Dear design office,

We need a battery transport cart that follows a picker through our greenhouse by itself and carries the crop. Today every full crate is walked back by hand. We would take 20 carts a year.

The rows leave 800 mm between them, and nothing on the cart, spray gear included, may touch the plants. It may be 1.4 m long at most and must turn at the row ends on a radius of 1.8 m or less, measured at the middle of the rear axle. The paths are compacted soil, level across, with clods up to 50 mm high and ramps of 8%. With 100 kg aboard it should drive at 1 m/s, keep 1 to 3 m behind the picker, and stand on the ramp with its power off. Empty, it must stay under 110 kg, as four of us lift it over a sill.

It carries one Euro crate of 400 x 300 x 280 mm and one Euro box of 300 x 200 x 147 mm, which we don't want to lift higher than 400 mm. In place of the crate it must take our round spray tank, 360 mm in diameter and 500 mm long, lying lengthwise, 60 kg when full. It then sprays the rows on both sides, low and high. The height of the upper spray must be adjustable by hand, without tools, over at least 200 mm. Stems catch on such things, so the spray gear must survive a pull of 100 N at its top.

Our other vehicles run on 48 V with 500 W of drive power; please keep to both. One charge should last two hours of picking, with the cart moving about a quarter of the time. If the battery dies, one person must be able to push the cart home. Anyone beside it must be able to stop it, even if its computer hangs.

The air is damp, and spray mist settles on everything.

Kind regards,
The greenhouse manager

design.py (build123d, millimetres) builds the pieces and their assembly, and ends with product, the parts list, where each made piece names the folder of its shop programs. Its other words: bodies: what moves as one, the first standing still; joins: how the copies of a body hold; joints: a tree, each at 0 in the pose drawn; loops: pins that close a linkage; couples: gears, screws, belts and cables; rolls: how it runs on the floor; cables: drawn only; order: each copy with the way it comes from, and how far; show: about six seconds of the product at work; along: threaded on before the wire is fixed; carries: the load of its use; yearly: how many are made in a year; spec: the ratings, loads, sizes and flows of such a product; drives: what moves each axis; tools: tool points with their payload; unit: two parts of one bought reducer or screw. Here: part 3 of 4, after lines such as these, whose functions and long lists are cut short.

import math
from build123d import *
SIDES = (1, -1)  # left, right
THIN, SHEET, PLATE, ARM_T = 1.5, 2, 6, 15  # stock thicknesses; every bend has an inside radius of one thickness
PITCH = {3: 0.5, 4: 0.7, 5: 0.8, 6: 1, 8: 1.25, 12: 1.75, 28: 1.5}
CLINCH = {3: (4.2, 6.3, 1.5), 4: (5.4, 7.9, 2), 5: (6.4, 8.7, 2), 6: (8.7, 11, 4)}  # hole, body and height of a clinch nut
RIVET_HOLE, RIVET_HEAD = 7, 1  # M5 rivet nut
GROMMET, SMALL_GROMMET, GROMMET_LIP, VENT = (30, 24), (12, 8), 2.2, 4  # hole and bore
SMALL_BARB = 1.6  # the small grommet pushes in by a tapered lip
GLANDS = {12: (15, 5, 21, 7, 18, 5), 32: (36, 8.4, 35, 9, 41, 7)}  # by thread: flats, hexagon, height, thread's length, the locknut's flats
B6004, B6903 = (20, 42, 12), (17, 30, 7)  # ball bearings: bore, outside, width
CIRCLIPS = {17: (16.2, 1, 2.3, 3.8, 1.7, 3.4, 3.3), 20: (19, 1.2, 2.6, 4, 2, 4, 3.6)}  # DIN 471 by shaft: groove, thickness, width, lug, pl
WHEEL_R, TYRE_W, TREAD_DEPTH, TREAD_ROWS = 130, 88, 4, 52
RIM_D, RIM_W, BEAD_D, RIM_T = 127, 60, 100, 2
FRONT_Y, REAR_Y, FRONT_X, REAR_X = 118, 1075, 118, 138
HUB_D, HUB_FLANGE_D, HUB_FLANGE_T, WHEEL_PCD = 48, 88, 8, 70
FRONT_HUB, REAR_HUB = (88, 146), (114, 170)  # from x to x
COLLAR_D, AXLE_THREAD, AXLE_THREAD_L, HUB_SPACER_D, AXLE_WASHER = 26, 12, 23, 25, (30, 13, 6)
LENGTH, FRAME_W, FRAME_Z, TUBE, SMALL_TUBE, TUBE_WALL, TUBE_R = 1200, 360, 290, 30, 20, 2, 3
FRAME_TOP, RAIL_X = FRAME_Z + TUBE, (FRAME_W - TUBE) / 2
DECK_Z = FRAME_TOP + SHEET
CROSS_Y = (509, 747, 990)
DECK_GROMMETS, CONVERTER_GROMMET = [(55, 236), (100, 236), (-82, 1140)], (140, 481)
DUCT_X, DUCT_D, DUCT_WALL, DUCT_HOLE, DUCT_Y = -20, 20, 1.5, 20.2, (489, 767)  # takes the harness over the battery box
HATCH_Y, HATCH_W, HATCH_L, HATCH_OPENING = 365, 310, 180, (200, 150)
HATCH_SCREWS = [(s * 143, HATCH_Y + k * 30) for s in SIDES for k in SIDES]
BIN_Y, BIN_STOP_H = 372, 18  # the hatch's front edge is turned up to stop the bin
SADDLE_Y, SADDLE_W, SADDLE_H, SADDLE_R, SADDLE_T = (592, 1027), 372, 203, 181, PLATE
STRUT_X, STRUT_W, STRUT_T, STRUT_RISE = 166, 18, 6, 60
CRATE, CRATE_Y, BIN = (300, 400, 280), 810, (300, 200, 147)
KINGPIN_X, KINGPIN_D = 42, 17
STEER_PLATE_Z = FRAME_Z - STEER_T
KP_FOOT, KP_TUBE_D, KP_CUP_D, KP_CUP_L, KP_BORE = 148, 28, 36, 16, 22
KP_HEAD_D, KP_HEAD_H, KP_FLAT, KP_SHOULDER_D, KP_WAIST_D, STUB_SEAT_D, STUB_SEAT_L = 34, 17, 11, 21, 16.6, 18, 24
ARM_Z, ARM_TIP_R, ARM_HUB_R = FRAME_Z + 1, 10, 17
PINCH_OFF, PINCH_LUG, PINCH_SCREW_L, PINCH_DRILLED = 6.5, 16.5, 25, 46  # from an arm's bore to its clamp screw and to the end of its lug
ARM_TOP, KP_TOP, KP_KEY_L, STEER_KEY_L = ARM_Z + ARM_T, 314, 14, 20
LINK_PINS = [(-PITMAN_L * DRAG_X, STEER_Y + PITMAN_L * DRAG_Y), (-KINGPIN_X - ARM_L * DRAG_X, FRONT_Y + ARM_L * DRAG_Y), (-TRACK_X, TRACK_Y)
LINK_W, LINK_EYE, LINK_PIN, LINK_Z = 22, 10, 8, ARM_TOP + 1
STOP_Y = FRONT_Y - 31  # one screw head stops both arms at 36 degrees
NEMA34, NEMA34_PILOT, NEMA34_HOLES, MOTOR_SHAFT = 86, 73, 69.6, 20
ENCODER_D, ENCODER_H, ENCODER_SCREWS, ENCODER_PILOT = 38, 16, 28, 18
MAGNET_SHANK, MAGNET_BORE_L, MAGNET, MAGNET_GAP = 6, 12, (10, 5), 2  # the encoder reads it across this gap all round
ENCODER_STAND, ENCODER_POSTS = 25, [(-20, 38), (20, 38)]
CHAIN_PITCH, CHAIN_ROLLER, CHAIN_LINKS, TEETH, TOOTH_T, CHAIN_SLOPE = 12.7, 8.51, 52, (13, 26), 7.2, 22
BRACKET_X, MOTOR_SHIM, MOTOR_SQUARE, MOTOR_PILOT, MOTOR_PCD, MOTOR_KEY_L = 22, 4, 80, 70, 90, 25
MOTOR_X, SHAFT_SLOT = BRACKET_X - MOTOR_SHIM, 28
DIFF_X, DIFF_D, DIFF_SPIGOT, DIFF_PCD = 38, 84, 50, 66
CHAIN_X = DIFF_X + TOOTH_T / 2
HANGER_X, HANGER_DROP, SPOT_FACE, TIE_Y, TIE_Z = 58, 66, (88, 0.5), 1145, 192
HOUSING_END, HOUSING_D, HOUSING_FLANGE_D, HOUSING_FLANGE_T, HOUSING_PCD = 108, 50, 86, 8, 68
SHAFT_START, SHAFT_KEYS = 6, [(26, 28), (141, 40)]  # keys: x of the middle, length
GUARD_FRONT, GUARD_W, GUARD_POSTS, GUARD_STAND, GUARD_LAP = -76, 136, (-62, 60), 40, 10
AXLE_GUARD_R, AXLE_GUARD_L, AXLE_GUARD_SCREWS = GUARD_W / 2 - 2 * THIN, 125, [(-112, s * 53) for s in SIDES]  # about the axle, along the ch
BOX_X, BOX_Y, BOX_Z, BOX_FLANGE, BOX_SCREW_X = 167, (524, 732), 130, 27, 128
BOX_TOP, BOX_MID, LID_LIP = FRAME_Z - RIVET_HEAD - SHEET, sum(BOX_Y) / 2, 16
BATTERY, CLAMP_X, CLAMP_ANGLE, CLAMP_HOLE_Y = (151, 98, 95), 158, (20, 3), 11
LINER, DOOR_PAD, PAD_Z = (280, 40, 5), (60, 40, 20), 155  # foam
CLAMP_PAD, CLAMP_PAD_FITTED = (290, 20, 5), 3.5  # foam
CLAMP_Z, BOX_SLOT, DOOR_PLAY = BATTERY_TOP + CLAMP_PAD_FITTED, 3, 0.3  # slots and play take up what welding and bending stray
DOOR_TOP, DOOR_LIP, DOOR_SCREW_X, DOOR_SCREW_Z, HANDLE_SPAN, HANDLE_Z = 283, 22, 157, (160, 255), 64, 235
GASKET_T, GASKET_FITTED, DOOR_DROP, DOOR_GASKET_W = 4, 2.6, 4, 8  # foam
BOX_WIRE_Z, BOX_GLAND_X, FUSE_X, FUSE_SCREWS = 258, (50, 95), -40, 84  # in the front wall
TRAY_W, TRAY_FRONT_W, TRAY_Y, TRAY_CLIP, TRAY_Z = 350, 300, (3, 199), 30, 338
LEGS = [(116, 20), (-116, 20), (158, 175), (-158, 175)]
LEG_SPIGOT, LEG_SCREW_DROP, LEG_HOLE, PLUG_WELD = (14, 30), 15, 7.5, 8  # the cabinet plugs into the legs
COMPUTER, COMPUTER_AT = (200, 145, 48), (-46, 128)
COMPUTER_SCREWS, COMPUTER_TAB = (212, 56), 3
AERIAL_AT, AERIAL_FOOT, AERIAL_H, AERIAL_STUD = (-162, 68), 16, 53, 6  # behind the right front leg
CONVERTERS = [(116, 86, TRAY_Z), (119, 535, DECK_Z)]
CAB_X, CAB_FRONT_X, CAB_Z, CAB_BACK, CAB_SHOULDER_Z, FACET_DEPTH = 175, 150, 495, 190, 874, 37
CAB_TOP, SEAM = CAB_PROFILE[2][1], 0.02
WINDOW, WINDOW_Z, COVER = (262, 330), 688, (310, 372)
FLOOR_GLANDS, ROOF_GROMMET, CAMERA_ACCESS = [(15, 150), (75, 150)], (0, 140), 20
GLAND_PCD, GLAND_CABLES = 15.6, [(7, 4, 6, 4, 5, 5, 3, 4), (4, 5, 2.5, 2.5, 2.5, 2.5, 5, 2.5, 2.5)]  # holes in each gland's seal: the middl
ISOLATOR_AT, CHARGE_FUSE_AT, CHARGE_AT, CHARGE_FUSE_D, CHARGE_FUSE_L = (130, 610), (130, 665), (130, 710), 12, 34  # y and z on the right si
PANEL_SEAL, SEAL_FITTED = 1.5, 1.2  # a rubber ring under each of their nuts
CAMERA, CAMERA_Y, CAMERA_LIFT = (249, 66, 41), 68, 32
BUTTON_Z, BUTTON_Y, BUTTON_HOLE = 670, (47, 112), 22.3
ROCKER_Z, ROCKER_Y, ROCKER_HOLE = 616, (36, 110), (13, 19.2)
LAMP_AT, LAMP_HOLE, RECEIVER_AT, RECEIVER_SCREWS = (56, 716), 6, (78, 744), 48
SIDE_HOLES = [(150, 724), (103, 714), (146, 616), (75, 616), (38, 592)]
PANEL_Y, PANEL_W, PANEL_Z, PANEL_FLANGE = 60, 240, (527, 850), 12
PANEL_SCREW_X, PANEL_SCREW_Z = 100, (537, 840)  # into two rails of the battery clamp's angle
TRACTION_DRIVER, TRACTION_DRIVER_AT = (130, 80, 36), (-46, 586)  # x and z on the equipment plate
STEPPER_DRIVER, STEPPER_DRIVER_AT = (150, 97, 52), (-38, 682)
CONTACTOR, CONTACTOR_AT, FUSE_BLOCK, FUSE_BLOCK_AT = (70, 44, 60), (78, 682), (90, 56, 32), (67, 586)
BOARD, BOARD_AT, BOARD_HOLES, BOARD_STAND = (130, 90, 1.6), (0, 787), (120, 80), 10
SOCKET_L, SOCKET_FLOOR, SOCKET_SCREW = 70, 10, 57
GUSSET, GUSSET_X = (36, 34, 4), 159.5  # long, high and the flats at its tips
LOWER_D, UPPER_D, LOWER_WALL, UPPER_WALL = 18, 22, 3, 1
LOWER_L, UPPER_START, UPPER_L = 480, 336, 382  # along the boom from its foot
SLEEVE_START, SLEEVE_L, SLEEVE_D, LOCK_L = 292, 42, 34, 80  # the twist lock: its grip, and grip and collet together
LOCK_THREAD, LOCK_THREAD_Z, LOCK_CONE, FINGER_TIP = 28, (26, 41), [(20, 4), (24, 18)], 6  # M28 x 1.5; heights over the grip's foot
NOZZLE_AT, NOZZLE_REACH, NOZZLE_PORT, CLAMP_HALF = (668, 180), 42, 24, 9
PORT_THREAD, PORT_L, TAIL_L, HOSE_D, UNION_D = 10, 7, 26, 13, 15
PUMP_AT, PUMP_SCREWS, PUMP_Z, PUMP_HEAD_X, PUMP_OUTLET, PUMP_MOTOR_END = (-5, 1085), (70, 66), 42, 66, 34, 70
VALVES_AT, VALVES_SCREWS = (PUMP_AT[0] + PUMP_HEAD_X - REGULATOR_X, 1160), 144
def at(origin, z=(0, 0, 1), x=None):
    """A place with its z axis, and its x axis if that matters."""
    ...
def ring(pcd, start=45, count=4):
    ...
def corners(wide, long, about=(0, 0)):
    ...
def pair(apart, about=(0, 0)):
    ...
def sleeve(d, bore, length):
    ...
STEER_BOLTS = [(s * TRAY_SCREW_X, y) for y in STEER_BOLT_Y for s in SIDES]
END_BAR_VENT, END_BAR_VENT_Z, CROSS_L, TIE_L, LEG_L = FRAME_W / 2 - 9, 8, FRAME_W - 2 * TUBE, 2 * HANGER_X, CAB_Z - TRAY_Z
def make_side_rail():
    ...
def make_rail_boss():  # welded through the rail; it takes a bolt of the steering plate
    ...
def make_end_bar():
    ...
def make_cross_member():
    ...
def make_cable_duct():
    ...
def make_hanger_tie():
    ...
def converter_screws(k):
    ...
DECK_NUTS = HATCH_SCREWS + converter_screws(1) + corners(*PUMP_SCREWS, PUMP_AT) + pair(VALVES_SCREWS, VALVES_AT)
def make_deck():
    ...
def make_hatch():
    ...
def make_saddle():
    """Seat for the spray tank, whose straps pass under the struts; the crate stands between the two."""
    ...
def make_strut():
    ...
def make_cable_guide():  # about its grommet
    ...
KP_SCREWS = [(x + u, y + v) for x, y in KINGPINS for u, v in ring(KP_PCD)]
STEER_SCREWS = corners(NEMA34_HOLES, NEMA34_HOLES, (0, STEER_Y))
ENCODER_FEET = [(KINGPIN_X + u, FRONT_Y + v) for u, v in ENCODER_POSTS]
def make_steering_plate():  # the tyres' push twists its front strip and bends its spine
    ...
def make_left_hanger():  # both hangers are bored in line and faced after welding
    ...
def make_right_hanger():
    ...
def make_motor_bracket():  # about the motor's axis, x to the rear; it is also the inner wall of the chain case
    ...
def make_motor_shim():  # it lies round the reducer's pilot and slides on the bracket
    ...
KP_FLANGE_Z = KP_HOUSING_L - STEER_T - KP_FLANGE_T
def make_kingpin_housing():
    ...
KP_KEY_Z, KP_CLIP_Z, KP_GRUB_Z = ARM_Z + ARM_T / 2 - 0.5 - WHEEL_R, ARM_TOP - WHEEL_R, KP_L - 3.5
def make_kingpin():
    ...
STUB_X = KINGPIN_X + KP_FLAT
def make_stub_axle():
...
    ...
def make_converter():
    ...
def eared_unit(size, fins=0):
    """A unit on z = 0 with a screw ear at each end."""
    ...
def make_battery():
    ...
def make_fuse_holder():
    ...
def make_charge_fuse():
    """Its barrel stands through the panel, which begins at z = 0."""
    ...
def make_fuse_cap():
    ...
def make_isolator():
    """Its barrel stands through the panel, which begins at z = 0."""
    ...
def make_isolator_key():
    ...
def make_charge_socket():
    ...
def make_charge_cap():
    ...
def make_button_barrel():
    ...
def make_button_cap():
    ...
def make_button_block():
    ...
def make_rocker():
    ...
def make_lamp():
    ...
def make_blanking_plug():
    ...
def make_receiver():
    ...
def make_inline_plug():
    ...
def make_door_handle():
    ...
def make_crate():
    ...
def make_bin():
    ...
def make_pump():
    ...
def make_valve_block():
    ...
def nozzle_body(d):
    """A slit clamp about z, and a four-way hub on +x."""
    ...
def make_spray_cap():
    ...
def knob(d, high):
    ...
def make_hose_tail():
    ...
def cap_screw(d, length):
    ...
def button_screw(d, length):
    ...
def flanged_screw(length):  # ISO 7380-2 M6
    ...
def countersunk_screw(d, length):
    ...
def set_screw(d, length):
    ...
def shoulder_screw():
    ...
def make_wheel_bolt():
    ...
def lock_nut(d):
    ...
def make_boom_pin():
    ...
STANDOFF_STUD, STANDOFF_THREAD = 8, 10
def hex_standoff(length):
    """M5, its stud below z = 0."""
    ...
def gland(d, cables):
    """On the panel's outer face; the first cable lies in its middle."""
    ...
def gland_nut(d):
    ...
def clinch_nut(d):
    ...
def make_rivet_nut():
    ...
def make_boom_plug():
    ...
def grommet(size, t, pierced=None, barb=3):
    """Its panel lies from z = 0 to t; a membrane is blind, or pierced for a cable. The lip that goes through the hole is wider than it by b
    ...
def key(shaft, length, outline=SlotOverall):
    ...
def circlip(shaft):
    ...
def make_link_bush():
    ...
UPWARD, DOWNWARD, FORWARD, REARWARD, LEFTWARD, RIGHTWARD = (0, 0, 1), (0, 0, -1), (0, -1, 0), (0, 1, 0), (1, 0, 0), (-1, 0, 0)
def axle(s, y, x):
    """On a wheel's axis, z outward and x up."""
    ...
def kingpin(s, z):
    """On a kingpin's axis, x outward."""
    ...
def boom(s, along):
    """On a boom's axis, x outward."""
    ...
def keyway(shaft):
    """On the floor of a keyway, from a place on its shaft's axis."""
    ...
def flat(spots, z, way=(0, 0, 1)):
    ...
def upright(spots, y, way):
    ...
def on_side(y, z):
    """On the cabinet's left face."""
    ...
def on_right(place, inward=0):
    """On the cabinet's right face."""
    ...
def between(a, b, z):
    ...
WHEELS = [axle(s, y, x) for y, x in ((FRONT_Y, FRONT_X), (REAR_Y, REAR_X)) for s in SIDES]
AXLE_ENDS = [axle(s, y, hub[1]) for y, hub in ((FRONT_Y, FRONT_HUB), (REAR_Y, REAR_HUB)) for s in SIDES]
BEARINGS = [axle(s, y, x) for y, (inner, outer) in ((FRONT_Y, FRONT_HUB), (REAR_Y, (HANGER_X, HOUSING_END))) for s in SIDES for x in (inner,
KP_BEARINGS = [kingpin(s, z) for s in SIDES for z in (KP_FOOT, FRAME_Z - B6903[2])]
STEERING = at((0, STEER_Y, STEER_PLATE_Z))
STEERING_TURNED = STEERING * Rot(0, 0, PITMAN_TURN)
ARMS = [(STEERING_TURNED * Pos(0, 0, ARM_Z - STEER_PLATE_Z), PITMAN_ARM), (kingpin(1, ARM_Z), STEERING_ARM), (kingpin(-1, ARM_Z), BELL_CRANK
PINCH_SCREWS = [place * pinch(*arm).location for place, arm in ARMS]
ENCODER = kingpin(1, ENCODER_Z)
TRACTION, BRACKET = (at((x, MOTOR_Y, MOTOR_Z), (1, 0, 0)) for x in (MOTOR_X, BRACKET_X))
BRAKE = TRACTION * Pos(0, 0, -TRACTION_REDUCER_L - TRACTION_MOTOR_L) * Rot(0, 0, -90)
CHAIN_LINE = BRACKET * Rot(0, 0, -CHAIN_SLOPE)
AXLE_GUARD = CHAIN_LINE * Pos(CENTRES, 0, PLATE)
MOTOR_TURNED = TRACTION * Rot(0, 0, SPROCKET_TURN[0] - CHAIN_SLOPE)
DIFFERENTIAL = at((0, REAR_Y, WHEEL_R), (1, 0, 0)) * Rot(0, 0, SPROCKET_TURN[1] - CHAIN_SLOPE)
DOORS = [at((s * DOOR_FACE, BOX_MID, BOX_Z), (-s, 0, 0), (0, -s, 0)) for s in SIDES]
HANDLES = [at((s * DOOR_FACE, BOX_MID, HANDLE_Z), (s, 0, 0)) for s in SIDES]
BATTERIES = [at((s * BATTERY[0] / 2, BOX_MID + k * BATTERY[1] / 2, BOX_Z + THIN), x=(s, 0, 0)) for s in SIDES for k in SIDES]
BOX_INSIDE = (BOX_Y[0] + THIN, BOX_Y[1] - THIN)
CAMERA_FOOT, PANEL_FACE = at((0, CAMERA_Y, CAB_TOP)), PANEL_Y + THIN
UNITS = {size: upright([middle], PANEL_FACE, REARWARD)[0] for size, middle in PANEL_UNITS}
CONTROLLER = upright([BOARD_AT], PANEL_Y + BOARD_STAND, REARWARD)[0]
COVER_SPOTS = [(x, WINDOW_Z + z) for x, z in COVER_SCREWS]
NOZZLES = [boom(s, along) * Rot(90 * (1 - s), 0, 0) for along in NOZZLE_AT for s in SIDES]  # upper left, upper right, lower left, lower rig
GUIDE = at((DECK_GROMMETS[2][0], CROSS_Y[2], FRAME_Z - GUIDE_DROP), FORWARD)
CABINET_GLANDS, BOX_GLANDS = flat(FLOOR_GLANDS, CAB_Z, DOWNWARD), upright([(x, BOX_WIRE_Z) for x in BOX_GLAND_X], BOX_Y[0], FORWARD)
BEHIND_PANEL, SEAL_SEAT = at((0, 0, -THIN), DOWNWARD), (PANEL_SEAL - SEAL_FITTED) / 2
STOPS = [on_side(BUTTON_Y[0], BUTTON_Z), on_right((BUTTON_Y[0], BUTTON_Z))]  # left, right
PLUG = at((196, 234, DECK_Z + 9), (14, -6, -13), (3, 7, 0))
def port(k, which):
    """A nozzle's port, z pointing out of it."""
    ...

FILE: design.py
def ports(upper, lower):
    return [port(k, upper if k < 2 else lower) for k in range(4)]


TAILS = ports("down", "up")

if __name__ == "__main__":
    rail, end_bar, cross, saddle, strut, socket = make_side_rail(), make_end_bar(), make_cross_member(), make_saddle(), make_strut(), make_boom_socket()
    kp_housing, pin, stub, front_hub, hub_spacer = make_kingpin_housing(), make_kingpin(), make_stub_axle(), make_front_hub(), make_hub_spacer()
    housing, half_shaft, rear_hub, side_gear, axle_spacer, diff_spacer = make_axle_housing(), make_half_shaft(), make_rear_hub(), make_side_gear(), make_axle_spacer(), make_differential_spacer()
    tyre, rim, tyre_valve, wheel_bolt, axle_nut = make_tyre(), make_rim(), make_tyre_valve(), make_wheel_bolt(), lock_nut(AXLE_THREAD)
    inner_6004, outer_6004, inner_6903, outer_6903 = (bearing_ring(size, outer) for size in (B6004, B6903) for outer in (False, True))
    door, door_gasket, handle, battery, converter = make_battery_door(), make_door_gasket(), make_door_handle(), make_battery(), make_converter()
    leg, leg_spigot, tray_spacer, panel_rail = make_leg(), make_leg_spigot(), make_tray_spacer(), make_panel_rail()
    gusset, boom_pin, boom_collet, boom_guide = make_socket_gusset(), make_boom_pin(), make_boom_collet(), make_boom_guide()
    liner, door_pad, clamp_post, boss, boom_plug = make_wall_liner(), make_door_pad(), make_clamp_post(), make_rail_boss(), make_boom_plug()
    lower_boom, upper_boom, boom_sleeve, upper_nozzle, lower_nozzle = make_lower_boom(), make_upper_boom(), make_boom_sleeve(), nozzle_body(UPPER_D), nozzle_body(LOWER_D)
    spray_cap, spare_tip, check_cap, tail = make_spray_cap(), knob(20, 20), knob(20, 10), make_hose_tail()
    barrel, button_cap, button_block, rocker, blanking_plug = make_button_barrel(), make_button_cap(), make_button_block(), make_rocker(), make_blanking_plug()
    kp_key, diff_key, hub_key, kp_clip, shaft_clip = key(17, KP_KEY_L, Rectangle), key(20, SHAFT_KEYS[0][1]), key(20, SHAFT_KEYS[1][1]), circlip(17), circlip(20)
    shim, link_bush, link_pin, rivet_nut, deck_grommet = sleeve(24, 17.1, 1), make_link_bush(), shoulder_screw(), make_rivet_nut(), grommet(GROMMET, SHEET)
    box_gland, box_gland_nut, floor_gland_nut = gland(12, [5]), gland_nut(12), gland_nut(32)
    axle_washer, standoff, motor_screw, leg_screw = sleeve(*AXLE_WASHER), sleeve(CLINCH[3][0], 3, BOARD_STAND), flanged_screw(20), flanged_screw(12)
    encoder_spacer, guard_spacer = hex_standoff(ENCODER_STAND), hex_standoff(GUARD_STAND)
    clinch_4, clinch_5, clinch_6 = clinch_nut(4), clinch_nut(5), clinch_nut(6)
    m3x6, m3x8, m4x8, m4x10, m4x16, m5x8, m5x20, m5x30 = (button_screw(*size) for size in ((3, 6), (3, 8), (4, 8), (4, 10), (4, 16), (5, 8), (5, 20), (5, 30)))
    m6x14, pinch_screw, m6x110, m8x25 = (cap_screw(*size) for size in ((6, 14), (6, PINCH_SCREW_L), (6, 110), (8, 25)))
    grub_6, grub_8, countersunk = set_screw(6, 8), set_screw(8, 8), countersunk_screw(6, 20)
    assembly = Compound(children=[
        *[at((s * RAIL_X, LENGTH / 2, FRAME_Z + TUBE / 2), (0, 0, s), FORWARD) * rail for s in SIDES],  # Side rail
        *[place * boss for place in flat(STEER_BOLTS, FRAME_Z)],  # Rail boss
        *[at((0, LENGTH / 2 - s * (LENGTH - TUBE) / 2, FRAME_Z + TUBE / 2), x=(-s, 0, 0)) * end_bar for s in SIDES],  # End bar
        *[Pos(0, y, FRAME_Z + TUBE / 2) * cross for y in CROSS_Y],  # Cross member
        at((HANGER_X, REAR_Y, WHEEL_R), (1, 0, 0)) * make_left_hanger(),  # Left hanger-1
        at((-HANGER_X - PLATE, REAR_Y, WHEEL_R), (1, 0, 0)) * make_right_hanger(),  # Right hanger-1
        Pos(0, TIE_Y, TIE_Z) * make_hanger_tie(),  # Hanger tie-1
        BRACKET * make_motor_bracket(),  # Motor bracket-1
        Pos(0, 0, FRAME_TOP) * make_deck(),  # Deck-1
        *[at((0, y + SADDLE_T, DECK_Z), FORWARD) * saddle for y in SADDLE_Y],  # Saddle
        *[at((s * STRUT_X, y + SADDLE_T / 2 + k * (SADDLE_T + STRUT_RISE) / 2, DECK_Z + STRUT_RISE / 2), (k, 0, 0), (0, -k, 1)) * Pos(0, STRUT_T / 2, 0) * strut for y in SADDLE_Y for s in SIDES for k in SIDES],  # Strut
        *[boom(s, 0) * socket for s in SIDES],  # Boom socket
        *[at((s * GUSSET_X + PLATE / 2, LENGTH, DECK_Z), RIGHTWARD, FORWARD) * gusset for s in SIDES],  # Socket gusset
        GUIDE * make_cable_guide(),  # Cable guide-1
        at((DUCT_X, DUCT_Y[0], FRAME_Z + TUBE / 2), REARWARD) * make_cable_duct(),  # Cable duct-1
        Pos(0, HATCH_Y, DECK_Z) * make_hatch(),  # Hatch-1
        Pos(0, 0, STEER_PLATE_Z) * make_steering_plate(),  # Steering plate-1
        *[kingpin(s, KP_FOOT) * kp_housing for s in SIDES],  # Kingpin housing
        *[place * inner_6903 for place in KP_BEARINGS],  # Kingpin bearing inner
        *[place * outer_6903 for place in KP_BEARINGS],  # Kingpin bearing outer
        *[kingpin(s, WHEEL_R) * pin for s in SIDES],  # Kingpin
        *[axle(s, FRONT_Y, STUB_X) * stub for s in SIDES],  # Stub axle
        *[kingpin(s, WHEEL_R - KP_HEAD_H) * Rot(180, 0, 0) * grub_8 for s in SIDES],  # Stub set screw
        *[kingpin(s, FRAME_Z) * shim for s in SIDES],  # Kingpin shim
        *[kingpin(s, WHEEL_R + KP_KEY_Z) * keyway(17) * kp_key for s in SIDES],  # Kingpin key
        *[kingpin(s, ARM_TOP) * kp_clip for s in SIDES],  # Kingpin circlip
        kingpin(1, ARM_Z) * make_steering_arm(),  # Steering arm-1
        kingpin(-1, ARM_Z) * make_bell_crank(),  # Bell crank-1
        STEERING * make_steering_reducer(),  # Steering reducer-1
        STEERING * Pos(0, 0, -STEER_REDUCER_L) * Rot(0, 0, 180) * make_stepper(),  # Stepper-1
        STEERING_TURNED * make_steering_shaft(),  # Steering shaft-1
        STEERING_TURNED * Pos(0, 0, STEER_KEY_Z) * keyway(20) * key(20, STEER_KEY_L),  # Pitman key-1
        ARMS[0][0] * make_pitman_arm(),  # Pitman arm-1
        *[place * pinch_screw for place in PINCH_SCREWS],  # Pinch screw
        between(*LINK_PINS[:2], LINK_Z) * make_drag_link(),  # Drag link-1
        between(*LINK_PINS[2:], LINK_Z) * make_track_rod(),  # Track rod-1
        *[place * link_bush for place in flat(LINK_PINS, LINK_Z)],  # Link bush
        *[place * link_pin for place in flat(LINK_PINS, ARM_TOP)],  # Link pin
        Pos(0, STOP_Y, FRAME_Z) * cap_screw(8, 20),  # Steering stop-1
        at((0, STOP_Y, STEER_PLATE_Z), DOWNWARD) * lock_nut(8),  # Stop nut-1
        *[place * countersunk for place in flat(STEER_SCREWS, FRAME_Z)],  # Reducer screw
        *[place * m6x14 for place in flat(KP_SCREWS, KP_FOOT + KP_FLANGE_Z, DOWNWARD)],  # Flange screw
        *[place * m8x25 for place in flat(STEER_BOLTS, STEER_PLATE_Z, DOWNWARD)],  # Steering bolt
        ENCODER * Pos(0, 0, -SHEET) * make_encoder_plate(),  # Encoder plate-1
        ENCODER * make_encoder(),  # Encoder-1
        kingpin(1, KP_TOP) * make_encoder_magnet(),  # Encoder magnet-1
        at((KINGPIN_X, FRONT_Y + MAGNET_SHANK / 2 + 6, WHEEL_R + KP_GRUB_Z), REARWARD) * set_screw(4, 6),  # Encoder set screw-1
        *[place * encoder_spacer for place in flat(ENCODER_FEET, FRAME_Z)],  # Encoder spacer
        *[ENCODER * Pos(x, y) * m5x8 for x, y in ENCODER_POSTS],  # Encoder plate screw
        *[ENCODER * at((x, y, -SHEET), DOWNWARD) * m3x6 for x, y in pair(ENCODER_SCREWS)],  # Screw M3

        *[axle(s, FRONT_Y, FRONT_HUB[0]) * front_hub for s in SIDES],  # Front hub
        *[axle(s, FRONT_Y, FRONT_HUB[0] + B6004[2]) * hub_spacer for s in SIDES],  # Hub spacer
        *[place * inner_6004 for place in BEARINGS],  # Wheel bearing inner
        *[place * outer_6004 for place in BEARINGS],  # Wheel bearing outer
        *[place * tyre for place in WHEELS],  # Tyre
        *[place * rim for place in WHEELS],  # Rim
        *[place * at((BEAD_D / 2 - RIM_T, 0, VALVE_Z), (1, 0, 0)) * tyre_valve for place in WHEELS],  # Tyre valve
        *[place * Pos(x, y, RIM_T) * wheel_bolt for place in WHEELS for x, y in ring(WHEEL_PCD)],  # Wheel bolt
        *[place * axle_washer for place in AXLE_ENDS],  # Axle washer
        *[place * Pos(0, 0, AXLE_WASHER[2]) * axle_nut for place in AXLE_ENDS],  # Axle nut
        *[axle(s, REAR_Y, HANGER_X) * housing for s in SIDES],  # Axle housing
        *[axle(s, REAR_Y, HANGER_X + HOUSING_SEAT + HOUSING_FLANGE_T) * Pos(x, y) * m6x14 for s in SIDES for x, y in ring(HOUSING_PCD)],  # Flange screw
        *[axle(s, REAR_Y, SHAFT_START) * half_shaft for s in SIDES],  # Half shaft
        *[axle(s, REAR_Y, HANGER_X + B6004[2]) * axle_spacer for s in SIDES],  # Axle spacer
        *[axle(s, REAR_Y, HANGER_X - CIRCLIPS[20][1]) * shaft_clip for s in SIDES],  # Shaft circlip
        *[axle(s, REAR_Y, DIFF_SPACER_X) * diff_spacer for s in SIDES],  # Differential spacer
        *[axle(s, REAR_Y, SHAFT_KEYS[0][0]) * keyway(20) * diff_key for s in SIDES],  # Differential key
        *[axle(s, REAR_Y, SHAFT_KEYS[1][0]) * keyway(20) * hub_key for s in SIDES],  # Hub key
        *[axle(s, REAR_Y, REAR_HUB[0]) * rear_hub for s in SIDES],  # Rear hub
        DIFFERENTIAL * make_differential_case(),  # Differential case-1
        *[axle(s, REAR_Y, 0) * side_gear for s in SIDES],  # Side gear
        DIFFERENTIAL * Pos(0, 0, DIFF_X) * make_axle_sprocket(),  # Axle sprocket-1
        *[DIFFERENTIAL * Pos(x, y, DIFF_X + TOOTH_T) * m6x14 for x, y in ring(DIFF_PCD)],  # Flange screw
        TRACTION * make_traction_reducer(),  # Traction reducer-1
        TRACTION * Pos(0, 0, -TRACTION_REDUCER_L) * Rot(0, 0, -90) * make_traction_motor(),  # Traction motor-1
        BRAKE * make_traction_brake(),  # Traction brake-1
        BRAKE * make_brake_lever(),  # Brake lever-1
        MOTOR_TURNED * make_traction_shaft(),  # Traction shaft-1
        MOTOR_TURNED * Pos(0, 0, MOTOR_KEY_Z) * keyway(20) * key(20, MOTOR_KEY_L),  # Sprocket key-1
        MOTOR_TURNED * Pos(0, 0, DIFF_X - MOTOR_X) * make_motor_sprocket(),  # Motor sprocket-1
        MOTOR_TURNED * at((0, MOTOR_SHAFT / 2 + 8, DIFF_X - MOTOR_X + 19), REARWARD) * grub_6,  # Set screw M6-1
        TRACTION * make_motor_shim(),  # Motor shim-1
        *[BRACKET * Pos(x, y, PLATE) * motor_screw for x, y in ring(MOTOR_PCD)],  # Motor screw
        CHAIN_LINE * Pos(0, 0, CHAIN_X - BRACKET_X) * make_chain(),  # Chain-1
        CHAIN_LINE * Pos(0, 0, PLATE + GUARD_STAND) * make_chain_guard(),  # Chain guard-1
        *[CHAIN_LINE * Pos(x, 0, PLATE) * guard_spacer for x in GUARD_POSTS],  # Guard spacer
        *[CHAIN_LINE * Pos(x, 0, PLATE + GUARD_STAND + THIN) * m5x8 for x in GUARD_POSTS],  # Guard screw
        AXLE_GUARD * make_axle_guard(),  # Axle guard-1
        *[AXLE_GUARD * Pos(x, y, THIN) * m5x8 for x, y in AXLE_GUARD_SCREWS],  # Guard screw
        Pos(0, BOX_MID, BOX_Z) * make_battery_box(),  # Battery box-1
        Pos(0, BOX_MID, BOX_TOP) * make_battery_lid(),  # Battery lid-1
        *[place * door for place in DOORS],  # Battery door
        *[place * Pos(0, 0, THIN) * door_gasket for place in DOORS],  # Door gasket
        *[place * handle for place in HANDLES],  # Door handle
        *[place * battery for place in BATTERIES],  # Battery
        *[place * liner for place in upright([(0, PAD_Z)], BOX_INSIDE[0], REARWARD) + upright([(0, PAD_Z)], BOX_INSIDE[1], FORWARD)],  # Wall liner
        *[place * Pos(x, y, THIN) * door_pad for place in DOORS for x, y in pair(BATTERY[1], (0, PAD_Z - BOX_Z))],  # Door pad
        Pos(0, BOX_MID - CLAMP_HOLE_Y, CLAMP_Z) * make_battery_clamp(),  # Battery clamp-1
        Pos(0, BOX_MID - CLAMP_HOLE_Y + CLAMP_PAD[1] / 2, CLAMP_Z - CLAMP_PAD[2]) * make_clamp_pad(),  # Clamp pad-1
        *[place * clamp_post for place in flat(pair(2 * CLAMP_X, (0, BOX_MID)), BOX_Z + THIN)],  # Clamp post
        *[place * m6x110 for place in flat(pair(2 * CLAMP_X, (0, BOX_MID)), BOX_Z, DOWNWARD)],  # Clamp screw
        *[place * clinch_6 for place in flat(pair(2 * CLAMP_X, (0, BOX_MID)), CLAMP_Z + CLAMP_ANGLE[1])],  # Clinch nut M6
        *[place * clinch_5 for place in upright(DOOR_SCREWS, BOX_INSIDE[0], REARWARD) + upright(DOOR_SCREWS, BOX_INSIDE[1], FORWARD) + upright(PANEL_SCREWS, PANEL_Y - CLAMP_ANGLE[1], FORWARD)],  # Clinch nut M5
        *[place * m5x8 for place in upright(DOOR_SCREWS, BOX_Y[0] - THIN - DOOR_PLAY, FORWARD) + upright(DOOR_SCREWS, BOX_Y[1] + THIN + DOOR_PLAY, REARWARD) + upright(PANEL_SCREWS, PANEL_FACE, REARWARD)],  # Screw M5
        *[place * rivet_nut for place in flat(BOX_BOLTS, FRAME_Z, DOWNWARD) + flat(TRAY_SCREWS, FRAME_TOP)],  # Rivet nut
        *[place * m5x20 for place in flat(BOX_BOLTS, BOX_TOP - THIN, DOWNWARD)],  # Box screw
        at((FUSE_X, BOX_INSIDE[0], BOX_WIRE_Z), REARWARD) * make_fuse_holder(),  # Main fuse-1
        *[place * m4x10 for place in upright(pair(FUSE_SCREWS, (FUSE_X, BOX_WIRE_Z)), BOX_Y[0], FORWARD)],  # Fuse screw
        *[place * box_gland for place in BOX_GLANDS],  # Box gland
        *[place * BEHIND_PANEL * box_gland_nut for place in BOX_GLANDS],  # Box gland nut
        Pos(0, 0, TRAY_Z - SHEET) * make_base_tray(),  # Base tray-1
        *[at((x, y, TRAY_Z + LEG_L / 2), REARWARD, (0, 0, 1)) * leg for x, y in LEGS],  # Leg
        *[place * tray_spacer for place in flat(TRAY_SCREWS, FRAME_TOP + RIVET_HEAD)],  # Tray spacer
        *[place * m5x30 for place in flat(TRAY_SCREWS, TRAY_Z)],  # Tray screw
        Pos(*COMPUTER_AT, TRAY_Z) * make_computer(),  # Computer-1
        Pos(*AERIAL_AT, TRAY_Z) * make_aerial(),  # Aerial-1
        *[Pos(*place) * converter for place in CONVERTERS],  # Converter
        Pos(0, 0, CAB_Z) * make_cabinet_back(),  # Cabinet back-1
        Pos(0, 0, 0) * make_cabinet_front(),  # Cabinet front-1
        on_side(0, 0) * make_left_side(),  # Left side-1
        at((-CAB_X, 0, 0), (1, 0, 0)) * make_right_side(),  # Right side-1
        *[place * leg_spigot for place in flat(LEG_SPIGOTS, CAB_Z, DOWNWARD)],  # Leg spigot
        *[at((x, y + SMALL_TUBE / 2, CAB_Z - LEG_SCREW_DROP), REARWARD) * leg_screw for x, y in LEGS],  # Leg screw
        *[at((0, PANEL_Y, z - CLAMP_HOLE_Y), FORWARD) * panel_rail for z in PANEL_SCREW_Z],  # Panel rail
        on_right(CHARGE_FUSE_AT, THIN) * make_charge_fuse(),  # Charge fuse-1
        on_right(CHARGE_FUSE_AT, SEAL_SEAT) * sleeve(17, CHARGE_FUSE_D, PANEL_SEAL),  # Fuse seal-1
        on_right(CHARGE_FUSE_AT, -SEAL_FITTED) * make_fuse_cap(),  # Fuse cap-1
        on_right(ISOLATOR_AT, THIN) * make_isolator(),  # Isolator-1
        on_right(ISOLATOR_AT, SEAL_SEAT) * sleeve(32, 22, PANEL_SEAL),  # Isolator seal-1
        on_right(ISOLATOR_AT, -SEAL_FITTED) * make_isolator_key(),  # Isolator key-1
        on_right(CHARGE_AT, THIN) * make_charge_socket(),  # Charge socket-1
        on_right(CHARGE_AT, SEAL_SEAT) * sleeve(21, 16, PANEL_SEAL),  # Socket seal-1
        on_right(CHARGE_AT, -SEAL_FITTED) * make_charge_cap(),  # Charge cap-1
        at((0, CAB_BACK + (GASKET_FITTED - GASKET_T) / 2, WINDOW_Z), REARWARD) * make_cover_gasket(),  # Cover gasket-1
        at((0, CAB_BACK + GASKET_FITTED, WINDOW_Z), REARWARD) * make_service_cover(),  # Service cover-1
        CAMERA_FOOT * make_camera_foot(),  # Camera foot-1
        CAMERA_FOOT * Pos(0, 0, CAMERA_LIFT) * make_camera_head(),  # Camera head-1
        CAMERA_FOOT * at((CAMERA_LENS_X, 2 - CAMERA[1] / 2, CAMERA_LIFT + CAMERA[2] / 2), FORWARD) * make_camera_lens(),  # Camera lens-1
        CAMERA_FOOT * at((0, 0, -THIN), DOWNWARD) * button_screw(6.35, 9.5),  # Camera screw-1
        *[place * barrel for place in STOPS],  # Stop barrel
        *[place * button_cap for place in STOPS],  # Stop button
        *[place * button_block for place in STOPS],  # Stop contacts
        on_side(BUTTON_Y[1], BUTTON_Z) * barrel,  # Start barrel-1
        on_side(BUTTON_Y[1], BUTTON_Z) * button_cap,  # Start button-1
        on_side(BUTTON_Y[1], BUTTON_Z) * button_block,  # Start contacts-1
        *[on_side(y, ROCKER_Z) * rocker for y in ROCKER_Y],  # Rocker switch
        on_side(*LAMP_AT) * make_lamp(),  # Lamp-1
        *[on_side(y, z) * blanking_plug for y, z in SIDE_HOLES],  # Blanking plug
        at((CAB_X - THIN, *RECEIVER_AT), (-1, 0, 0)) * make_receiver(),  # Receiver-1
        *[on_side(y, z) * m3x8 for y, z in pair(RECEIVER_SCREWS, RECEIVER_AT)],  # Receiver screw
        at((0, PANEL_FACE, 0), FORWARD) * make_equipment_plate(),  # Equipment plate-1
        UNITS[TRACTION_DRIVER] * eared_unit(TRACTION_DRIVER, fins=10),  # Traction driver-1
        UNITS[STEPPER_DRIVER] * eared_unit(STEPPER_DRIVER, fins=12),  # Stepper driver-1
        UNITS[CONTACTOR] * eared_unit(CONTACTOR),  # Contactor-1
        UNITS[FUSE_BLOCK] * eared_unit(FUSE_BLOCK),  # Fuse block-1
        CONTROLLER * make_controller_board(),  # Controller board-1
        *[place * standoff for place in upright(corners(*BOARD_HOLES, BOARD_AT), PANEL_Y, REARWARD)],  # Board standoff
        *[place * m3x6 for place in upright(corners(*BOARD_HOLES, BOARD_AT), PANEL_Y + BOARD_STAND + BOARD[2], REARWARD)],  # Screw M3
        *[place * clinch_4 for place in flat(DECK_NUTS, FRAME_TOP, DOWNWARD)],  # Clinch nut M4
        *[place * clinch_4 for place in upright(COVER_SPOTS, CAB_BACK - THIN, FORWARD) + upright(PANEL_NUTS, PANEL_Y, FORWARD) + flat(TRAY_NUTS, TRAY_Z - SHEET, DOWNWARD)],  # Clinch nut M4
        *[place * m4x8 for place in flat(HATCH_SCREWS, DECK_Z + SHEET) + flat(converter_screws(1) + pair(VALVES_SCREWS, VALVES_AT), DECK_Z + 3) + flat(converter_screws(0), TRAY_Z + 3)],  # Deck screw
        *[place * m4x8 for place in flat(corners(*COMPUTER_SCREWS, COMPUTER_AT), TRAY_Z + COMPUTER_TAB)],  # Computer screw
        *[place * m4x8 for place in upright(PANEL_NUTS, PANEL_FACE + 3, REARWARD)],  # Unit screw
        *[place * m4x10 for place in upright(COVER_SPOTS, CAB_BACK + GASKET_FITTED + THIN, REARWARD)],  # Cover screw
        *[place * at((x, y, -THIN), DOWNWARD) * m4x8 for place in HANDLES for x, y in pair(HANDLE_SPAN)],  # Handle screw
        *[place * deck_grommet for place in flat(DECK_GROMMETS, FRAME_TOP) + [GUIDE]],  # Deck grommet
        Pos(*CONVERTER_GROMMET, FRAME_TOP) * grommet(SMALL_GROMMET, SHEET, barb=SMALL_BARB),  # Converter grommet-1
        Pos(*ROOF_GROMMET, CAB_TOP - THIN) * grommet(GROMMET, THIN, pierced=5),  # Roof grommet-1
        Pos(0, CAMERA_Y, CAB_Z) * grommet((CAMERA_ACCESS, 15), THIN, pierced=0),  # Floor grommet-1
        CABINET_GLANDS[0] * gland(32, GLAND_CABLES[0]),  # Drive gland-1
        CABINET_GLANDS[1] * gland(32, GLAND_CABLES[1]),  # Supply gland-1
        *[place * BEHIND_PANEL * floor_gland_nut for place in CABINET_GLANDS],  # Floor gland nut
        PLUG * make_inline_plug(),  # Inline plug-1
        Pos(*PUMP_AT, DECK_Z) * make_pump(),  # Pump-1
        *[place * m4x16 for place in flat(corners(*PUMP_SCREWS, PUMP_AT), DECK_Z + 10)],  # Pump screw
        Pos(*VALVES_AT, DECK_Z) * make_valve_block(),  # Valve block-1
        *[boom(s, SOCKET_FLOOR) * lower_boom for s in SIDES],  # Lower boom
        *[boom(s, UPPER_START) * upper_boom for s in SIDES],  # Upper boom
        *[boom(s, UPPER_START + UPPER_L) * boom_plug for s in SIDES],  # Boom plug
        *[boom(s, SLEEVE_START) * boom_sleeve for s in SIDES],  # Boom sleeve
        *[boom(s, SLEEVE_START) * boom_collet for s in SIDES],  # Boom collet
        *[boom(s, LOWER_TOP) * boom_guide for s in SIDES],  # Boom guide
        *[boom(s, SOCKET_SCREW) * at((LOWER_D / 2 + 8, 0, 0), (1, 0, 0)) * grub_6 for s in SIDES],  # Set screw M6
        *[boom(s, LOWER_TOP - BOOM_PIN_DROP) * Rot(90, 0, 0) * boom_pin for s in SIDES],  # Boom pin
        *[place * upper_nozzle for place in NOZZLES[:2]],  # Upper nozzle
        *[place * lower_nozzle for place in NOZZLES[2:]],  # Lower nozzle
        *[place * at((-d / 2 - 9, -7, 0), FORWARD) * m4x16 for place, d in zip(NOZZLES, (UPPER_D, UPPER_D, LOWER_D, LOWER_D))],  # Nozzle screw
        *[place * spray_cap for place in ports("out", "out")],  # Spray cap
        *[place * spare_tip for place in ports("up", "front")],  # Spare tip
        *[place * check_cap for place in ports("front", "down")],  # Check cap
        *[place * tail for place in TAILS],  # Hose tail
        Pos(0, CRATE_Y, DECK_Z) * make_crate(),  # Crate-1
        Pos(0, BIN_Y, DECK_Z + SHEET) * make_bin(),  # Bin-1
    ])


# ---------------------------------------------------------------- product

ORANGE, GREY = "#f29a0c paint", "#aab1b3 paint"
S235, S355, DC01, C45, CRMO, POM = "mild steel S235", "structural steel S355", "steel DC01", "steel C45", "alloy steel 42CrMo4", "acetal (POM)"


def made(material, finish, *names, **more):
    return {name: {"folder": name.lower().replace(" ", "_"), "material": material, "finish": finish, **more} for name in names}


def bought(name, material, finish, grams, **more):
    return {"bought": name, "material": material, "finish": finish, "grams": grams, **more}


def thread(d, start, end, male=False, pitch=None):
    return {"male": male, "d": d, "pitch": pitch or PITCH[d], "from": list(start), "to": list(end)}


def tapped(d, spots, z0, z1, pitch=None):
    return [thread(d, (x, y, z0), (x, y, z1), pitch=pitch) for x, y in spots]


def barrel_thread(d, z0, z1, male, pitch=1.5):
    return [thread(d, (0, 0, z0), (0, 0, z1), male, pitch)]


def some(name, *numbers):
    return [f"{name}-{n}" for n in numbers]


def span(name, first, last):
    return some(name, *range(first, last + 1))


# Steering: 29 N m through 10:1 at 97% takes 3 N m of the stepper, and its holding torque gives 44. Traction: 1.6 N m through 20:1 at 85% gives 27.
STEER_UNIT = "stepper 86 x 80, 4.5 N m, 4.2 A, with planetary gearbox 10:1, 29 N m rated, 44 N m momentary"
DRIVE_UNIT = "brushless motor 80 mm, 48 V 500 W 3000 rpm, with Hall sensors, planetary gearbox 20:1 and spring brake 48 V 2 N m, whose hand release latches and opens the coil's circuit"
DIFF_UNIT = "limited-slip bevel differential gearbox for chain drive, bores 20 keyed, 120 N m, preloaded to pass 40 N m to one wheel while the other turns freely"
WHEEL_UNIT = "pneumatic tyre 4.10/3.50-4 with tube and bent valve TR87 on a two-part steel rim, 260 x 88, 135 kg"
WHEEL_BEARING, KINGPIN_BEARING = "BEARING 6004-2RS", "BEARING 6903-2RS"  # deep groove ball bearings, greased and sealed on both sides
CAMERA_UNIT = "depth camera Kinect v2, 12 V 15 W, USB 3.0"
STOP_UNIT, START_UNIT = "stop button 22 mm, latching, red, 2 NC, 10 A", "push button 22 mm, momentary, amber, 1 NO, 10 A"
ISOLATOR_UNIT, CHARGE_UNIT = "battery isolator 48 V 100 A with key", "GX16 charging socket, 3 pins, 7 A, with cap"
FUSE_UNIT = "panel fuse holder M12 with 5 x 20 fuse, 6.3 A, 125 V DC"
NOZZLE_UNIT = "clamp-on spray nozzle with check valve, 0.8 l/min at 3 bar, union for 8 mm hose"
CAP_THREAD = barrel_thread(PORT_THREAD, 0, -PORT_L, True, 1)
PORT_THREADS = [thread(PORT_THREAD, *(Vector(NOZZLE_REACH, 0, 0) + Vector(way) * r for r in (NOZZLE_PORT, NOZZLE_PORT - 10)), pitch=1) for way in ((1, 0, 0), FORWARD, UPWARD, DOWNWARD)]

PIECES = {
    **made(S235, ORANGE, "Side rail", "Rail boss", "End bar", "Cross member", "Hanger tie", "Deck", "Strut", "Boom socket", "Socket gusset", "Cable guide"),
    **made(S355, ORANGE, "Left hanger", "Right hanger", "Motor bracket", "Steering plate", "Saddle"),
    **made(C45, ORANGE, "Kingpin housing"),
    **made(CRMO, "#2a2c2e zinc steel", "Kingpin", "Stub axle", "Half shaft"),
    **made(S355, "zinc steel", "Pitman arm", "Steering arm", "Bell crank", "Drag link", "Track rod"),
    **made(C45, "#a8955a zinc steel", "Front hub", "Rear hub"),
    **made(C45, "zinc steel", "Axle housing", "Hub spacer", "Axle spacer"),
    **made(S235, "zinc steel", "Encoder plate", "Clamp post", "Motor shim"),
    **made(S235, GREY, "Base tray", "Tray spacer", "Leg", "Leg spigot", "Panel rail", "Battery clamp"),
    **made(DC01, GREY, "Cabinet front", "Cabinet back", "Left side", "Right side", "Service cover", "Battery box", "Battery door", "Chain guard", "Axle guard"),
    **made(DC01, "zinc steel", "Equipment plate"),
    **made("aluminium 5052-H32", "aluminium", "Hatch", "Battery lid"),
    **made("foam", "black foam", "Cover gasket", "Door gasket", "Wall liner", "Door pad", "Clamp pad"),
    **made("stainless steel 304", "stainless steel", "Lower boom", "Upper boom"),
    **made(POM, "black plastic", "Boom guide", "Differential spacer"),
    **made(POM, "black plastic", "Boom sleeve", threads=barrel_thread(LOCK_THREAD, SLEEVE_L, LOCK_TAP_END, False)),
    **made(POM, "black plastic", "Boom collet", threads=barrel_thread(LOCK_THREAD, *LOCK_THREAD_Z, True)),
    **made("PVC", "grey plastic", "Cable duct"),
    **made("FR4", "green", "Controller board"),
    "Tyre": bought(WHEEL_UNIT, "rubber", "#2b2a2a rubber", 1040),
    "Rim": bought(WHEEL_UNIT, S235, "#a8955a zinc steel", 580),
    "Tyre valve": bought(WHEEL_UNIT, "rubber", "black rubber", 8),
    "Wheel bearing inner": bought(WHEEL_BEARING, "steel", "steel", 18),
    "Wheel bearing outer": bought(WHEEL_BEARING, "steel", "steel", 51),
    "Kingpin bearing inner": bought(KINGPIN_BEARING, "steel", "steel", 5),
    "Kingpin bearing outer": bought(KINGPIN_BEARING, "steel", "steel", 13),
    "Steering reducer": bought(STEER_UNIT, "steel", "aluminium", 1900, threads=tapped(6, corners(NEMA34_HOLES, NEMA34_HOLES), 0, -14)),
    "Stepper": bought(STEER_UNIT, "steel", "black paint", 2300),
    "Steering shaft": bought(STEER_UNIT, "steel", "steel", 200),
    "Traction reducer": bought(DRIVE_UNIT, "steel", "aluminium", 2100, threads=tapped(6, ring(MOTOR_PCD), 0, -14)),
    "Traction motor": bought(DRIVE_UNIT, "steel", "black paint", 2400),
    "Traction brake": bought(DRIVE_UNIT, "steel", "zinc steel", 650),
    "Brake lever": bought(DRIVE_UNIT, "steel", "red paint", 45),
    "Traction shaft": bought(DRIVE_UNIT, "steel", "steel", 250),
    "Differential case": bought(DIFF_UNIT, "ductile iron", "black paint", 1450, threads=tapped(6, ring(DIFF_PCD), DIFF_X, DIFF_X - 12)),
    "Side gear": bought(DIFF_UNIT, "case-hardened steel", "steel", 250),
    "Motor sprocket": bought("sprocket 08B-1, 13 teeth, bore 20, keyway 6", C45, "steel", 200, threads=[thread(6, (0, 18.5, 19), (0, 10, 19))]),
    "Axle sprocket": bought("plate sprocket 08B-1, 26 teeth, bore 50, four holes on 66", C45, "steel", 350),
    "Chain": bought("roller chain 08B-1, simplex, 52 pitches", "steel", "grey steel", 460),
    "Encoder": bought("touchless Hall angle sensor 38 mm, potted, 5 V, 0 to 5 V over 360 degrees", "aluminium", "black paint", 50, threads=tapped(3, pair(ENCODER_SCREWS), 0, 6)),
    "Encoder magnet": bought("position magnet for a touchless angle sensor, head 10, shank 6", "stainless steel", "steel", 5),
    "Camera foot": bought(CAMERA_UNIT, "ABS", "black plastic", 280, threads=tapped(6.35, [(0, 0)], 0, 10, 1.27)),
    "Camera head": bought(CAMERA_UNIT, "ABS", "black plastic", 685),
    "Camera lens": bought(CAMERA_UNIT, "glass", "#20262c plastic", 5),
    "Camera screw": bought("button head screw 1/4-20 x 3/8", "steel", "zinc steel", 4, threads=barrel_thread(6.35, 0, -9.5, True, 1.27)),
    "Computer": bought("fanless computer 12 V 35 W, USB 3.0, RS232, 12 V outlet 2 A, with mounting tabs", "aluminium", "black paint", 1400),
    "Converter": bought("sealed DC-DC converter 48 V to 12 V 10 A, common minus, off under 42 V", "aluminium", "aluminium", 290),
    "Traction driver": bought("brushless driver 48 V, 15 A, 30 A peak, Hall inputs, speed input 0 to 5 V, enable and reverse active low, monitored brake output", "aluminium", "black paint", 420),
    "Stepper driver": bought("stepper driver 24 to 80 V, 6 A, opto inputs for step, direction and free", "aluminium", "black paint", 520),
    "Contactor": bought("DC contactor 48 V 50 A, coil 12 V 3 W, with holding contact", "PBT", "grey plastic", 220),
    "Fuse block": bought("split-bus blade fuse block 58 V, 2 x 4 ways, with negative bar", "PBT", "black plastic", 120),
    "Main fuse": bought("fuse holder with 30 A 58 V fuse", "PBT", "black plastic", 60, threads=tapped(4, pair(FUSE_SCREWS), 0, 9)),
    "Charge fuse": bought(FUSE_UNIT, "PBT", "black plastic", 8, threads=barrel_thread(CHARGE_FUSE_D, 0, 10.5, True, 1)),
    "Fuse cap": bought(FUSE_UNIT, "PBT", "black plastic", 2, threads=barrel_thread(CHARGE_FUSE_D, 0, 10, False, 1)),
    "Battery": bought("sealed lead-acid battery 12 V 12 Ah", "ABS", "#30343a plastic", 3600),
    "Isolator": bought(ISOLATOR_UNIT, "PA6", "black plastic", 90, threads=barrel_thread(22, 0, 16, True)),
    "Isolator key": bought(ISOLATOR_UNIT, "PA6", "red plastic", 15, threads=barrel_thread(22, 0, 16, False)),
    "Charge socket": bought(CHARGE_UNIT, "zinc", "nickel", 12, threads=barrel_thread(16, 0, 11.5, True, 1)),
    "Charge cap": bought(CHARGE_UNIT, "zinc", "nickel", 8, threads=barrel_thread(16, 0, 11, False, 1)),
    **{f"{name} seal": bought(f"flat sealing ring {size} x {PANEL_SEAL}, EPDM", "rubber", "black rubber", 0.5) for name, size in (("Isolator", "22 x 32"), ("Socket", "16 x 21"), ("Fuse", "12 x 17"))},
    **{f"{name} barrel": bought(unit, "zinc", "chrome", 25, threads=barrel_thread(22, -1, -16, True)) for name, unit in (("Stop", STOP_UNIT), ("Start", START_UNIT))},
    **{f"{name} contacts": bought(unit, "PA6", "grey plastic", 33, threads=barrel_thread(22, -THIN, -16, False)) for name, unit in (("Stop", STOP_UNIT), ("Start", START_UNIT))},
    "Stop button": bought(STOP_UNIT, "PC", "#b5281e plastic", 3),
    "Start button": bought(START_UNIT, "PC", "#f08a10 plastic", 3),
    "Rocker switch": bought("snap-in rocker switch with soft splash cap, 1-pole, 48 V DC 6 A, for a 19.2 x 13 cut-out", "PA6", "black plastic", 4),
    "Lamp": bought("snap-in LED lamp 6 mm, 12 V 0.2 W", "PC", "#243024 plastic", 2),
    "Receiver": bought("radio remote receiver 433 MHz, 5 V, serial output", "ABS", "black plastic", 30, threads=tapped(3, pair(RECEIVER_SCREWS), 0, 7)),
    "Aerial": bought("stub aerial 433 MHz on an M4 stud, with coaxial lead", "brass", "black plastic", 20, threads=barrel_thread(4, 0, -AERIAL_STUD, True, 0.7)),
    "Inline plug": bought("sealed inline plug and socket, 4 pins, 5 A", "PA6", "black plastic", 15),
    "Pump": bought("diaphragm pump 12 V 48 W, 4 l/min, 5 bar, with pressure switch and a strainer with return port", "PP", "black plastic", 750),
    "Valve block": bought("two-section solenoid valve block 12 V, 2 x 4 W, with bypass regulator set to 3 bar and gauge, unions for 8 mm hose", "PA6", "black plastic", 450),
    **{name: bought(NOZZLE_UNIT, "PA6", "black plastic", 35, threads=[thread(4, (-d / 2 - 9, 1, 0), (-d / 2 - 9, 7, 0)), *PORT_THREADS]) for name, d in (("Upper nozzle", UPPER_D), ("Lower nozzle", LOWER_D))},
    "Spray cap": bought(NOZZLE_UNIT, "PP", "#e8323c plastic", 12, threads=CAP_THREAD),
    "Spare tip": bought(NOZZLE_UNIT, "PP", "#a6dfa8 plastic", 4, threads=CAP_THREAD),
    "Check cap": bought(NOZZLE_UNIT, "PP", "#e8503c plastic", 3, threads=CAP_THREAD),
    "Hose tail": bought(NOZZLE_UNIT, "brass", "brass", 20, threads=CAP_THREAD),
    "Crate": bought("Euro stacking crate 400 x 300 x 280", "PP", "#22a6f8 plastic", 1450),
    "Bin": bought("Euro stacking box 300 x 200 x 147", "PP", "#9aa1a3 plastic", 520),

    "Door handle": bought("bow handle 8 mm, 64 centres, M4", "stainless steel", "stainless steel", 35, threads=tapped(4, pair(HANDLE_SPAN), 0, 9)),
    "Boom pin": bought("slotted spring pin ISO 8752 4 x 16, heavy duty, stainless", "stainless spring steel 301", "stainless steel", 1),
    **{name: bought(f"cable gland M32 x 1.5, nylon, with a slit seal for {len(cables)} cables", "PA6", "black plastic", 35, threads=barrel_thread(32, 0, -GLANDS[32][3], True))
       for name, cables in zip(("Drive gland", "Supply gland"), GLAND_CABLES)},
    "Box gland": bought("cable gland M12 x 1.5, nylon, IP68, for a 5 mm cable", "PA6", "black plastic", 4, threads=barrel_thread(12, 0, -GLANDS[12][3], True)),
    **{name: bought(f"gland locknut M{d} x 1.5, nylon", "PA6", "black plastic", grams, threads=barrel_thread(d, 0, GLANDS[d][5], False)) for name, d, grams in (("Floor gland nut", 32, 5), ("Box gland nut", 12, 1))},
    "Deck grommet": bought("open rubber grommet, hole 30, bore 24, panel 2", "rubber", "black rubber", 4, flexible=True),
    "Converter grommet": bought("open rubber grommet, hole 12, bore 8, panel 2", "rubber", "black rubber", 1, flexible=True),
    "Floor grommet": bought("blind rubber grommet, hole 20, panel 1.5", "rubber", "black rubber", 2, flexible=True),
    "Roof grommet": bought("membrane grommet, hole 30, slit for a 5 mm cable, panel 1.5", "rubber", "black rubber", 5, flexible=True),
    "Rivet nut": bought("blind rivet nut M5, flat head, sheet 0.5-3, steel", "zinc steel", "zinc steel", 2, threads=tapped(5, [(0, 0)], -6.5, -12)),
    "Link pin": bought("shoulder screw 8 x 8, M6, 12.9, with locking patch", "alloy steel 12.9", "blackened steel", 10, threads=barrel_thread(6, -2.6, -11, True, 1)),
    "Link bush": bought("flanged plastic plain bush 8 x 10 x 7.5", "PA6", "#d8c890 plastic", 0.5),
    "Kingpin shim": bought("shim ring 17 x 24 x 1, steel, DIN 988", "steel", "steel", 1.8),  # picked in steps of 0.1 so that the circlip just goes in
    "Axle washer": bought("heavy washer DIN 7349, 13 x 30 x 6", "steel", "zinc steel", 27),
    "Blanking plug": bought("barbed blanking plug for a 3.4 hole, panel 1.5", "LDPE", "black plastic", 0.1),
    "Boom plug": bought("ribbed round plug for tube 22 x 1", "LDPE", "grey plastic", 2),
    **{name: bought(f"shaft circlip DIN 471 {d} x {CIRCLIPS[d][1]}, groove {CIRCLIPS[d][0]} x {CIRCLIPS[d][1] + 0.1:.1f}", "spring steel", "blackened spring steel", 1, flexible=True)
       for name, d in (("Kingpin circlip", 17), ("Shaft circlip", 20))},
    "Kingpin key": bought(f"square-ended parallel key DIN6885 B 5 x 5 x {KP_KEY_L}, steel C45", C45, "bright steel", 2.7),
    **{name: bought(f"parallel key DIN6885 A 6 x 6 x {length}, steel C45", C45, "bright steel", round(0.27 * length, 1))
       for name, length in (("Pitman key", STEER_KEY_L), ("Sprocket key", MOTOR_KEY_L), ("Differential key", SHAFT_KEYS[0][1]), ("Hub key", SHAFT_KEYS[1][1]))},
    **{name: bought(f"hexagon standoff M5 x {length} + {STANDOFF_STUD}, male-female, 8 across flats", "steel", "zinc steel", round(0.4 * length),
                    threads=barrel_thread(5, 0, -STANDOFF_STUD, True, PITCH[5]) + tapped(5, [(0, 0)], length, length - STANDOFF_THREAD)) for name, length in (("Encoder spacer", ENCODER_STAND), ("Guard spacer", GUARD_STAND))},
    **{name: bought(f"flanged button head screw ISO 7380-2 M6 x {length}, 10.9", "steel", "zinc steel", grams, threads=barrel_thread(6, 0, -length, True, PITCH[6]))
       for name, length, grams in (("Motor screw", 20, 6), ("Leg screw", 12, 4.5))},
    # Screws in metal go in with medium threadlocker; those of doors, hatch and cover have a nylon patch, as they come out for service.
    **{name: {"bought": "ISO7380 M4x8", "finish": "zinc steel"} for name in ("Deck screw", "Computer screw", "Unit screw", "Handle screw")},
    **{name: {"bought": size, "finish": "zinc steel"} for name, size in {
        "Wheel bolt": "ISO4017 M8x12", "Axle nut": "ISO7040 M12", "Pinch screw": f"ISO4762 M6x{PINCH_SCREW_L}", "Reducer screw": "ISO10642 M6x20",
        "Flange screw": "ISO4762 M6x14", "Steering stop": "ISO4762 M8x20", "Stop nut": "ISO7040 M8", "Encoder plate screw": "ISO7380 M5x8", "Guard screw": "ISO7380 M5x8", "Clamp screw": "ISO4762 M6x110",
        "Screw M3": "ISO7380 M3x6", "Pump screw": "ISO7380 M4x16", "Nozzle screw": "ISO7380 M4x16", "Screw M5": "ISO7380 M5x8", "Box screw": "ISO7380 M5x20", "Tray screw": "ISO7380 M5x30",
        "Steering bolt": "ISO4762 M8x25", "Cover screw": "ISO7380 M4x10", "Fuse screw": "ISO7380 M4x10",
        "Encoder set screw": "ISO4026 M4x6", "Receiver screw": "ISO7380 M3x8", "Set screw M6": "ISO4026 M6x8", "Stub set screw": "ISO4026 M8x8",
        "Clinch nut M4": "CLINCH M4", "Clinch nut M5": "CLINCH M5", "Clinch nut M6": "CLINCH M6", "Board standoff": "STANDOFF M3x10"}.items()},
}


def wheel(n):
    return each(n, "Tyre", "Rim", "Tyre valve")


def wheel_bolts(n):
    return span("Wheel bolt", 4 * n - 3, 4 * n)


def each(n, *names):
    return [f"{name}-{n}" for name in names]


def knuckle(n):
    return each(n, "Kingpin", "Stub axle", "Stub set screw", "Kingpin shim", "Kingpin key", "Kingpin circlip", "Hub spacer", "Axle washer", "Axle nut") + [
        copy for k in (2 * n - 1, 2 * n) for copy in each(k, "Kingpin bearing inner", "Wheel bearing inner")]


def nozzle(n):
    return [f"Upper nozzle-{n}" if n < 3 else f"Lower nozzle-{n - 2}", *each(n, "Spray cap", "Spare tip", "Check cap", "Hose tail")]


HANDS = ((1, "left", 1), (2, "right", -1))  # copy, name, side
NOZZLE_NAMES = [f"{height} {hand} nozzle" for height in ("upper", "lower") for _, hand, _ in HANDS]

BODIES = {
    "frame": ["Side rail-1"],
    "pitman": each(1, "Steering shaft", "Pitman key", "Pitman arm", "Pinch screw", "Link pin"),
    "drag link": ["Drag link-1", *some("Link bush", 1, 2)],
    "track rod": ["Track rod-1", *some("Link bush", 3, 4)],
    "left knuckle": knuckle(1) + ["Steering arm-1", "Pinch screw-2", "Link pin-4", "Encoder magnet-1", "Encoder set screw-1"],
    "right knuckle": knuckle(2) + ["Bell crank-1", "Pinch screw-3", *some("Link pin", 2, 3)],
    **{f"front {hand} wheel": [f"Front hub-{n}", *some("Wheel bearing outer", 2 * n - 1, 2 * n), *wheel(n), *wheel_bolts(n)] for n, hand, _ in HANDS},
    "motor shaft": each(1, "Traction shaft", "Sprocket key", "Motor sprocket", "Set screw M6"),
    "brake lever": ["Brake lever-1"],
    "differential": ["Differential case-1", "Axle sprocket-1", *span("Flange screw", 17, 20)],
    **{f"rear {hand} wheel": [*each(n, "Half shaft", "Axle spacer", "Shaft circlip", "Differential spacer", "Differential key", "Hub key", "Rear hub", "Side gear"), *each(n + 2, "Axle washer", "Axle nut"),
                              *some("Wheel bearing inner", 2 * n + 3, 2 * n + 4), *wheel(n + 2), *wheel_bolts(n + 2)] for n, hand, _ in HANDS},
    **{f"{hand} mast": each(n, "Upper boom", "Boom collet", "Boom plug") for n, hand, _ in HANDS},
    **{f"{hand} lock": [f"Boom sleeve-{n}"] for n, hand, _ in HANDS},
    **{name: nozzle(n) + [f"Nozzle screw-{n}"] for n, name in enumerate(NOZZLE_NAMES, 1)},
}


def joined(how, piece, others):
    return [[other, piece, how] for other in others]


JOINS = [
    *[join for rail in some("Side rail", 1, 2) for join in joined("weld", rail, some("End bar", 1, 2) + span("Cross member", 1, 3) + ["Deck-1"])],
    *[join for hanger in each(1, "Left hanger", "Right hanger") for join in joined("weld", hanger, ["Cross member-3", "End bar-2", "Hanger tie-1"])],
    *joined("weld", "Side rail-1", some("Rail boss", 1, 3)), *joined("weld", "Side rail-2", some("Rail boss", 2, 4)),
    *joined("weld", "Motor bracket-1", some("Cross member", 2, 3)),
    *joined("weld", "Deck-1", span("Cross member", 1, 3) + some("Saddle", 1, 2) + span("Strut", 1, 8)),
    *joined("weld", "Saddle-1", span("Strut", 1, 4)), *joined("weld", "Saddle-2", span("Strut", 5, 8)),
    *joined("weld", "End bar-2", some("Boom socket", 1, 2) + ["Deck-1"]),
    *[join for n in (1, 2) for join in joined("weld", f"Socket gusset-{n}", ["Deck-1", f"Boom socket-{n}"])], ["Cable guide-1", "Cross member-3", "weld"],
    *joined("weld", "Base tray-1", span("Leg", 1, 4) + span("Tray spacer", 1, 4)), *joined("weld", "Cabinet back-1", span("Leg spigot", 1, 4)),
    *[join for side in each(1, "Left side", "Right side") for join in joined("weld", side, each(1, "Cabinet front", "Cabinet back") + some("Panel rail", 1, 2))],
    ["Cabinet front-1", "Cabinet back-1", "weld"],
    *[[f"Stub axle-{n}", f"Kingpin-{n}", "press"] for n in (1, 2)],
    ["Pitman arm-1", "Steering shaft-1", "clamp"], ["Steering arm-1", "Kingpin-1", "clamp"], ["Bell crank-1", "Kingpin-2", "clamp"],
    *[[f"Kingpin bearing outer-{k}", f"Kingpin housing-{(k + 1) // 2}", "press"] for k in range(1, 5)],
    *[[f"Wheel bearing outer-{k}", f"Front hub-{(k + 1) // 2}", "press"] for k in range(1, 5)],
    *[[f"Wheel bearing inner-{k + 4}", f"Half shaft-{(k + 1) // 2}", "press"] for k in range(1, 5)],
    *joined("press", "Drag link-1", some("Link bush", 1, 2)), *joined("press", "Track rod-1", some("Link bush", 3, 4)),
    *[join for n in (1, 2) for join in joined("press", f"Upper boom-{n}", each(n, "Boom collet", "Boom plug")) + joined("press", f"Boom pin-{n}", each(n, "Lower boom", "Boom guide"))],
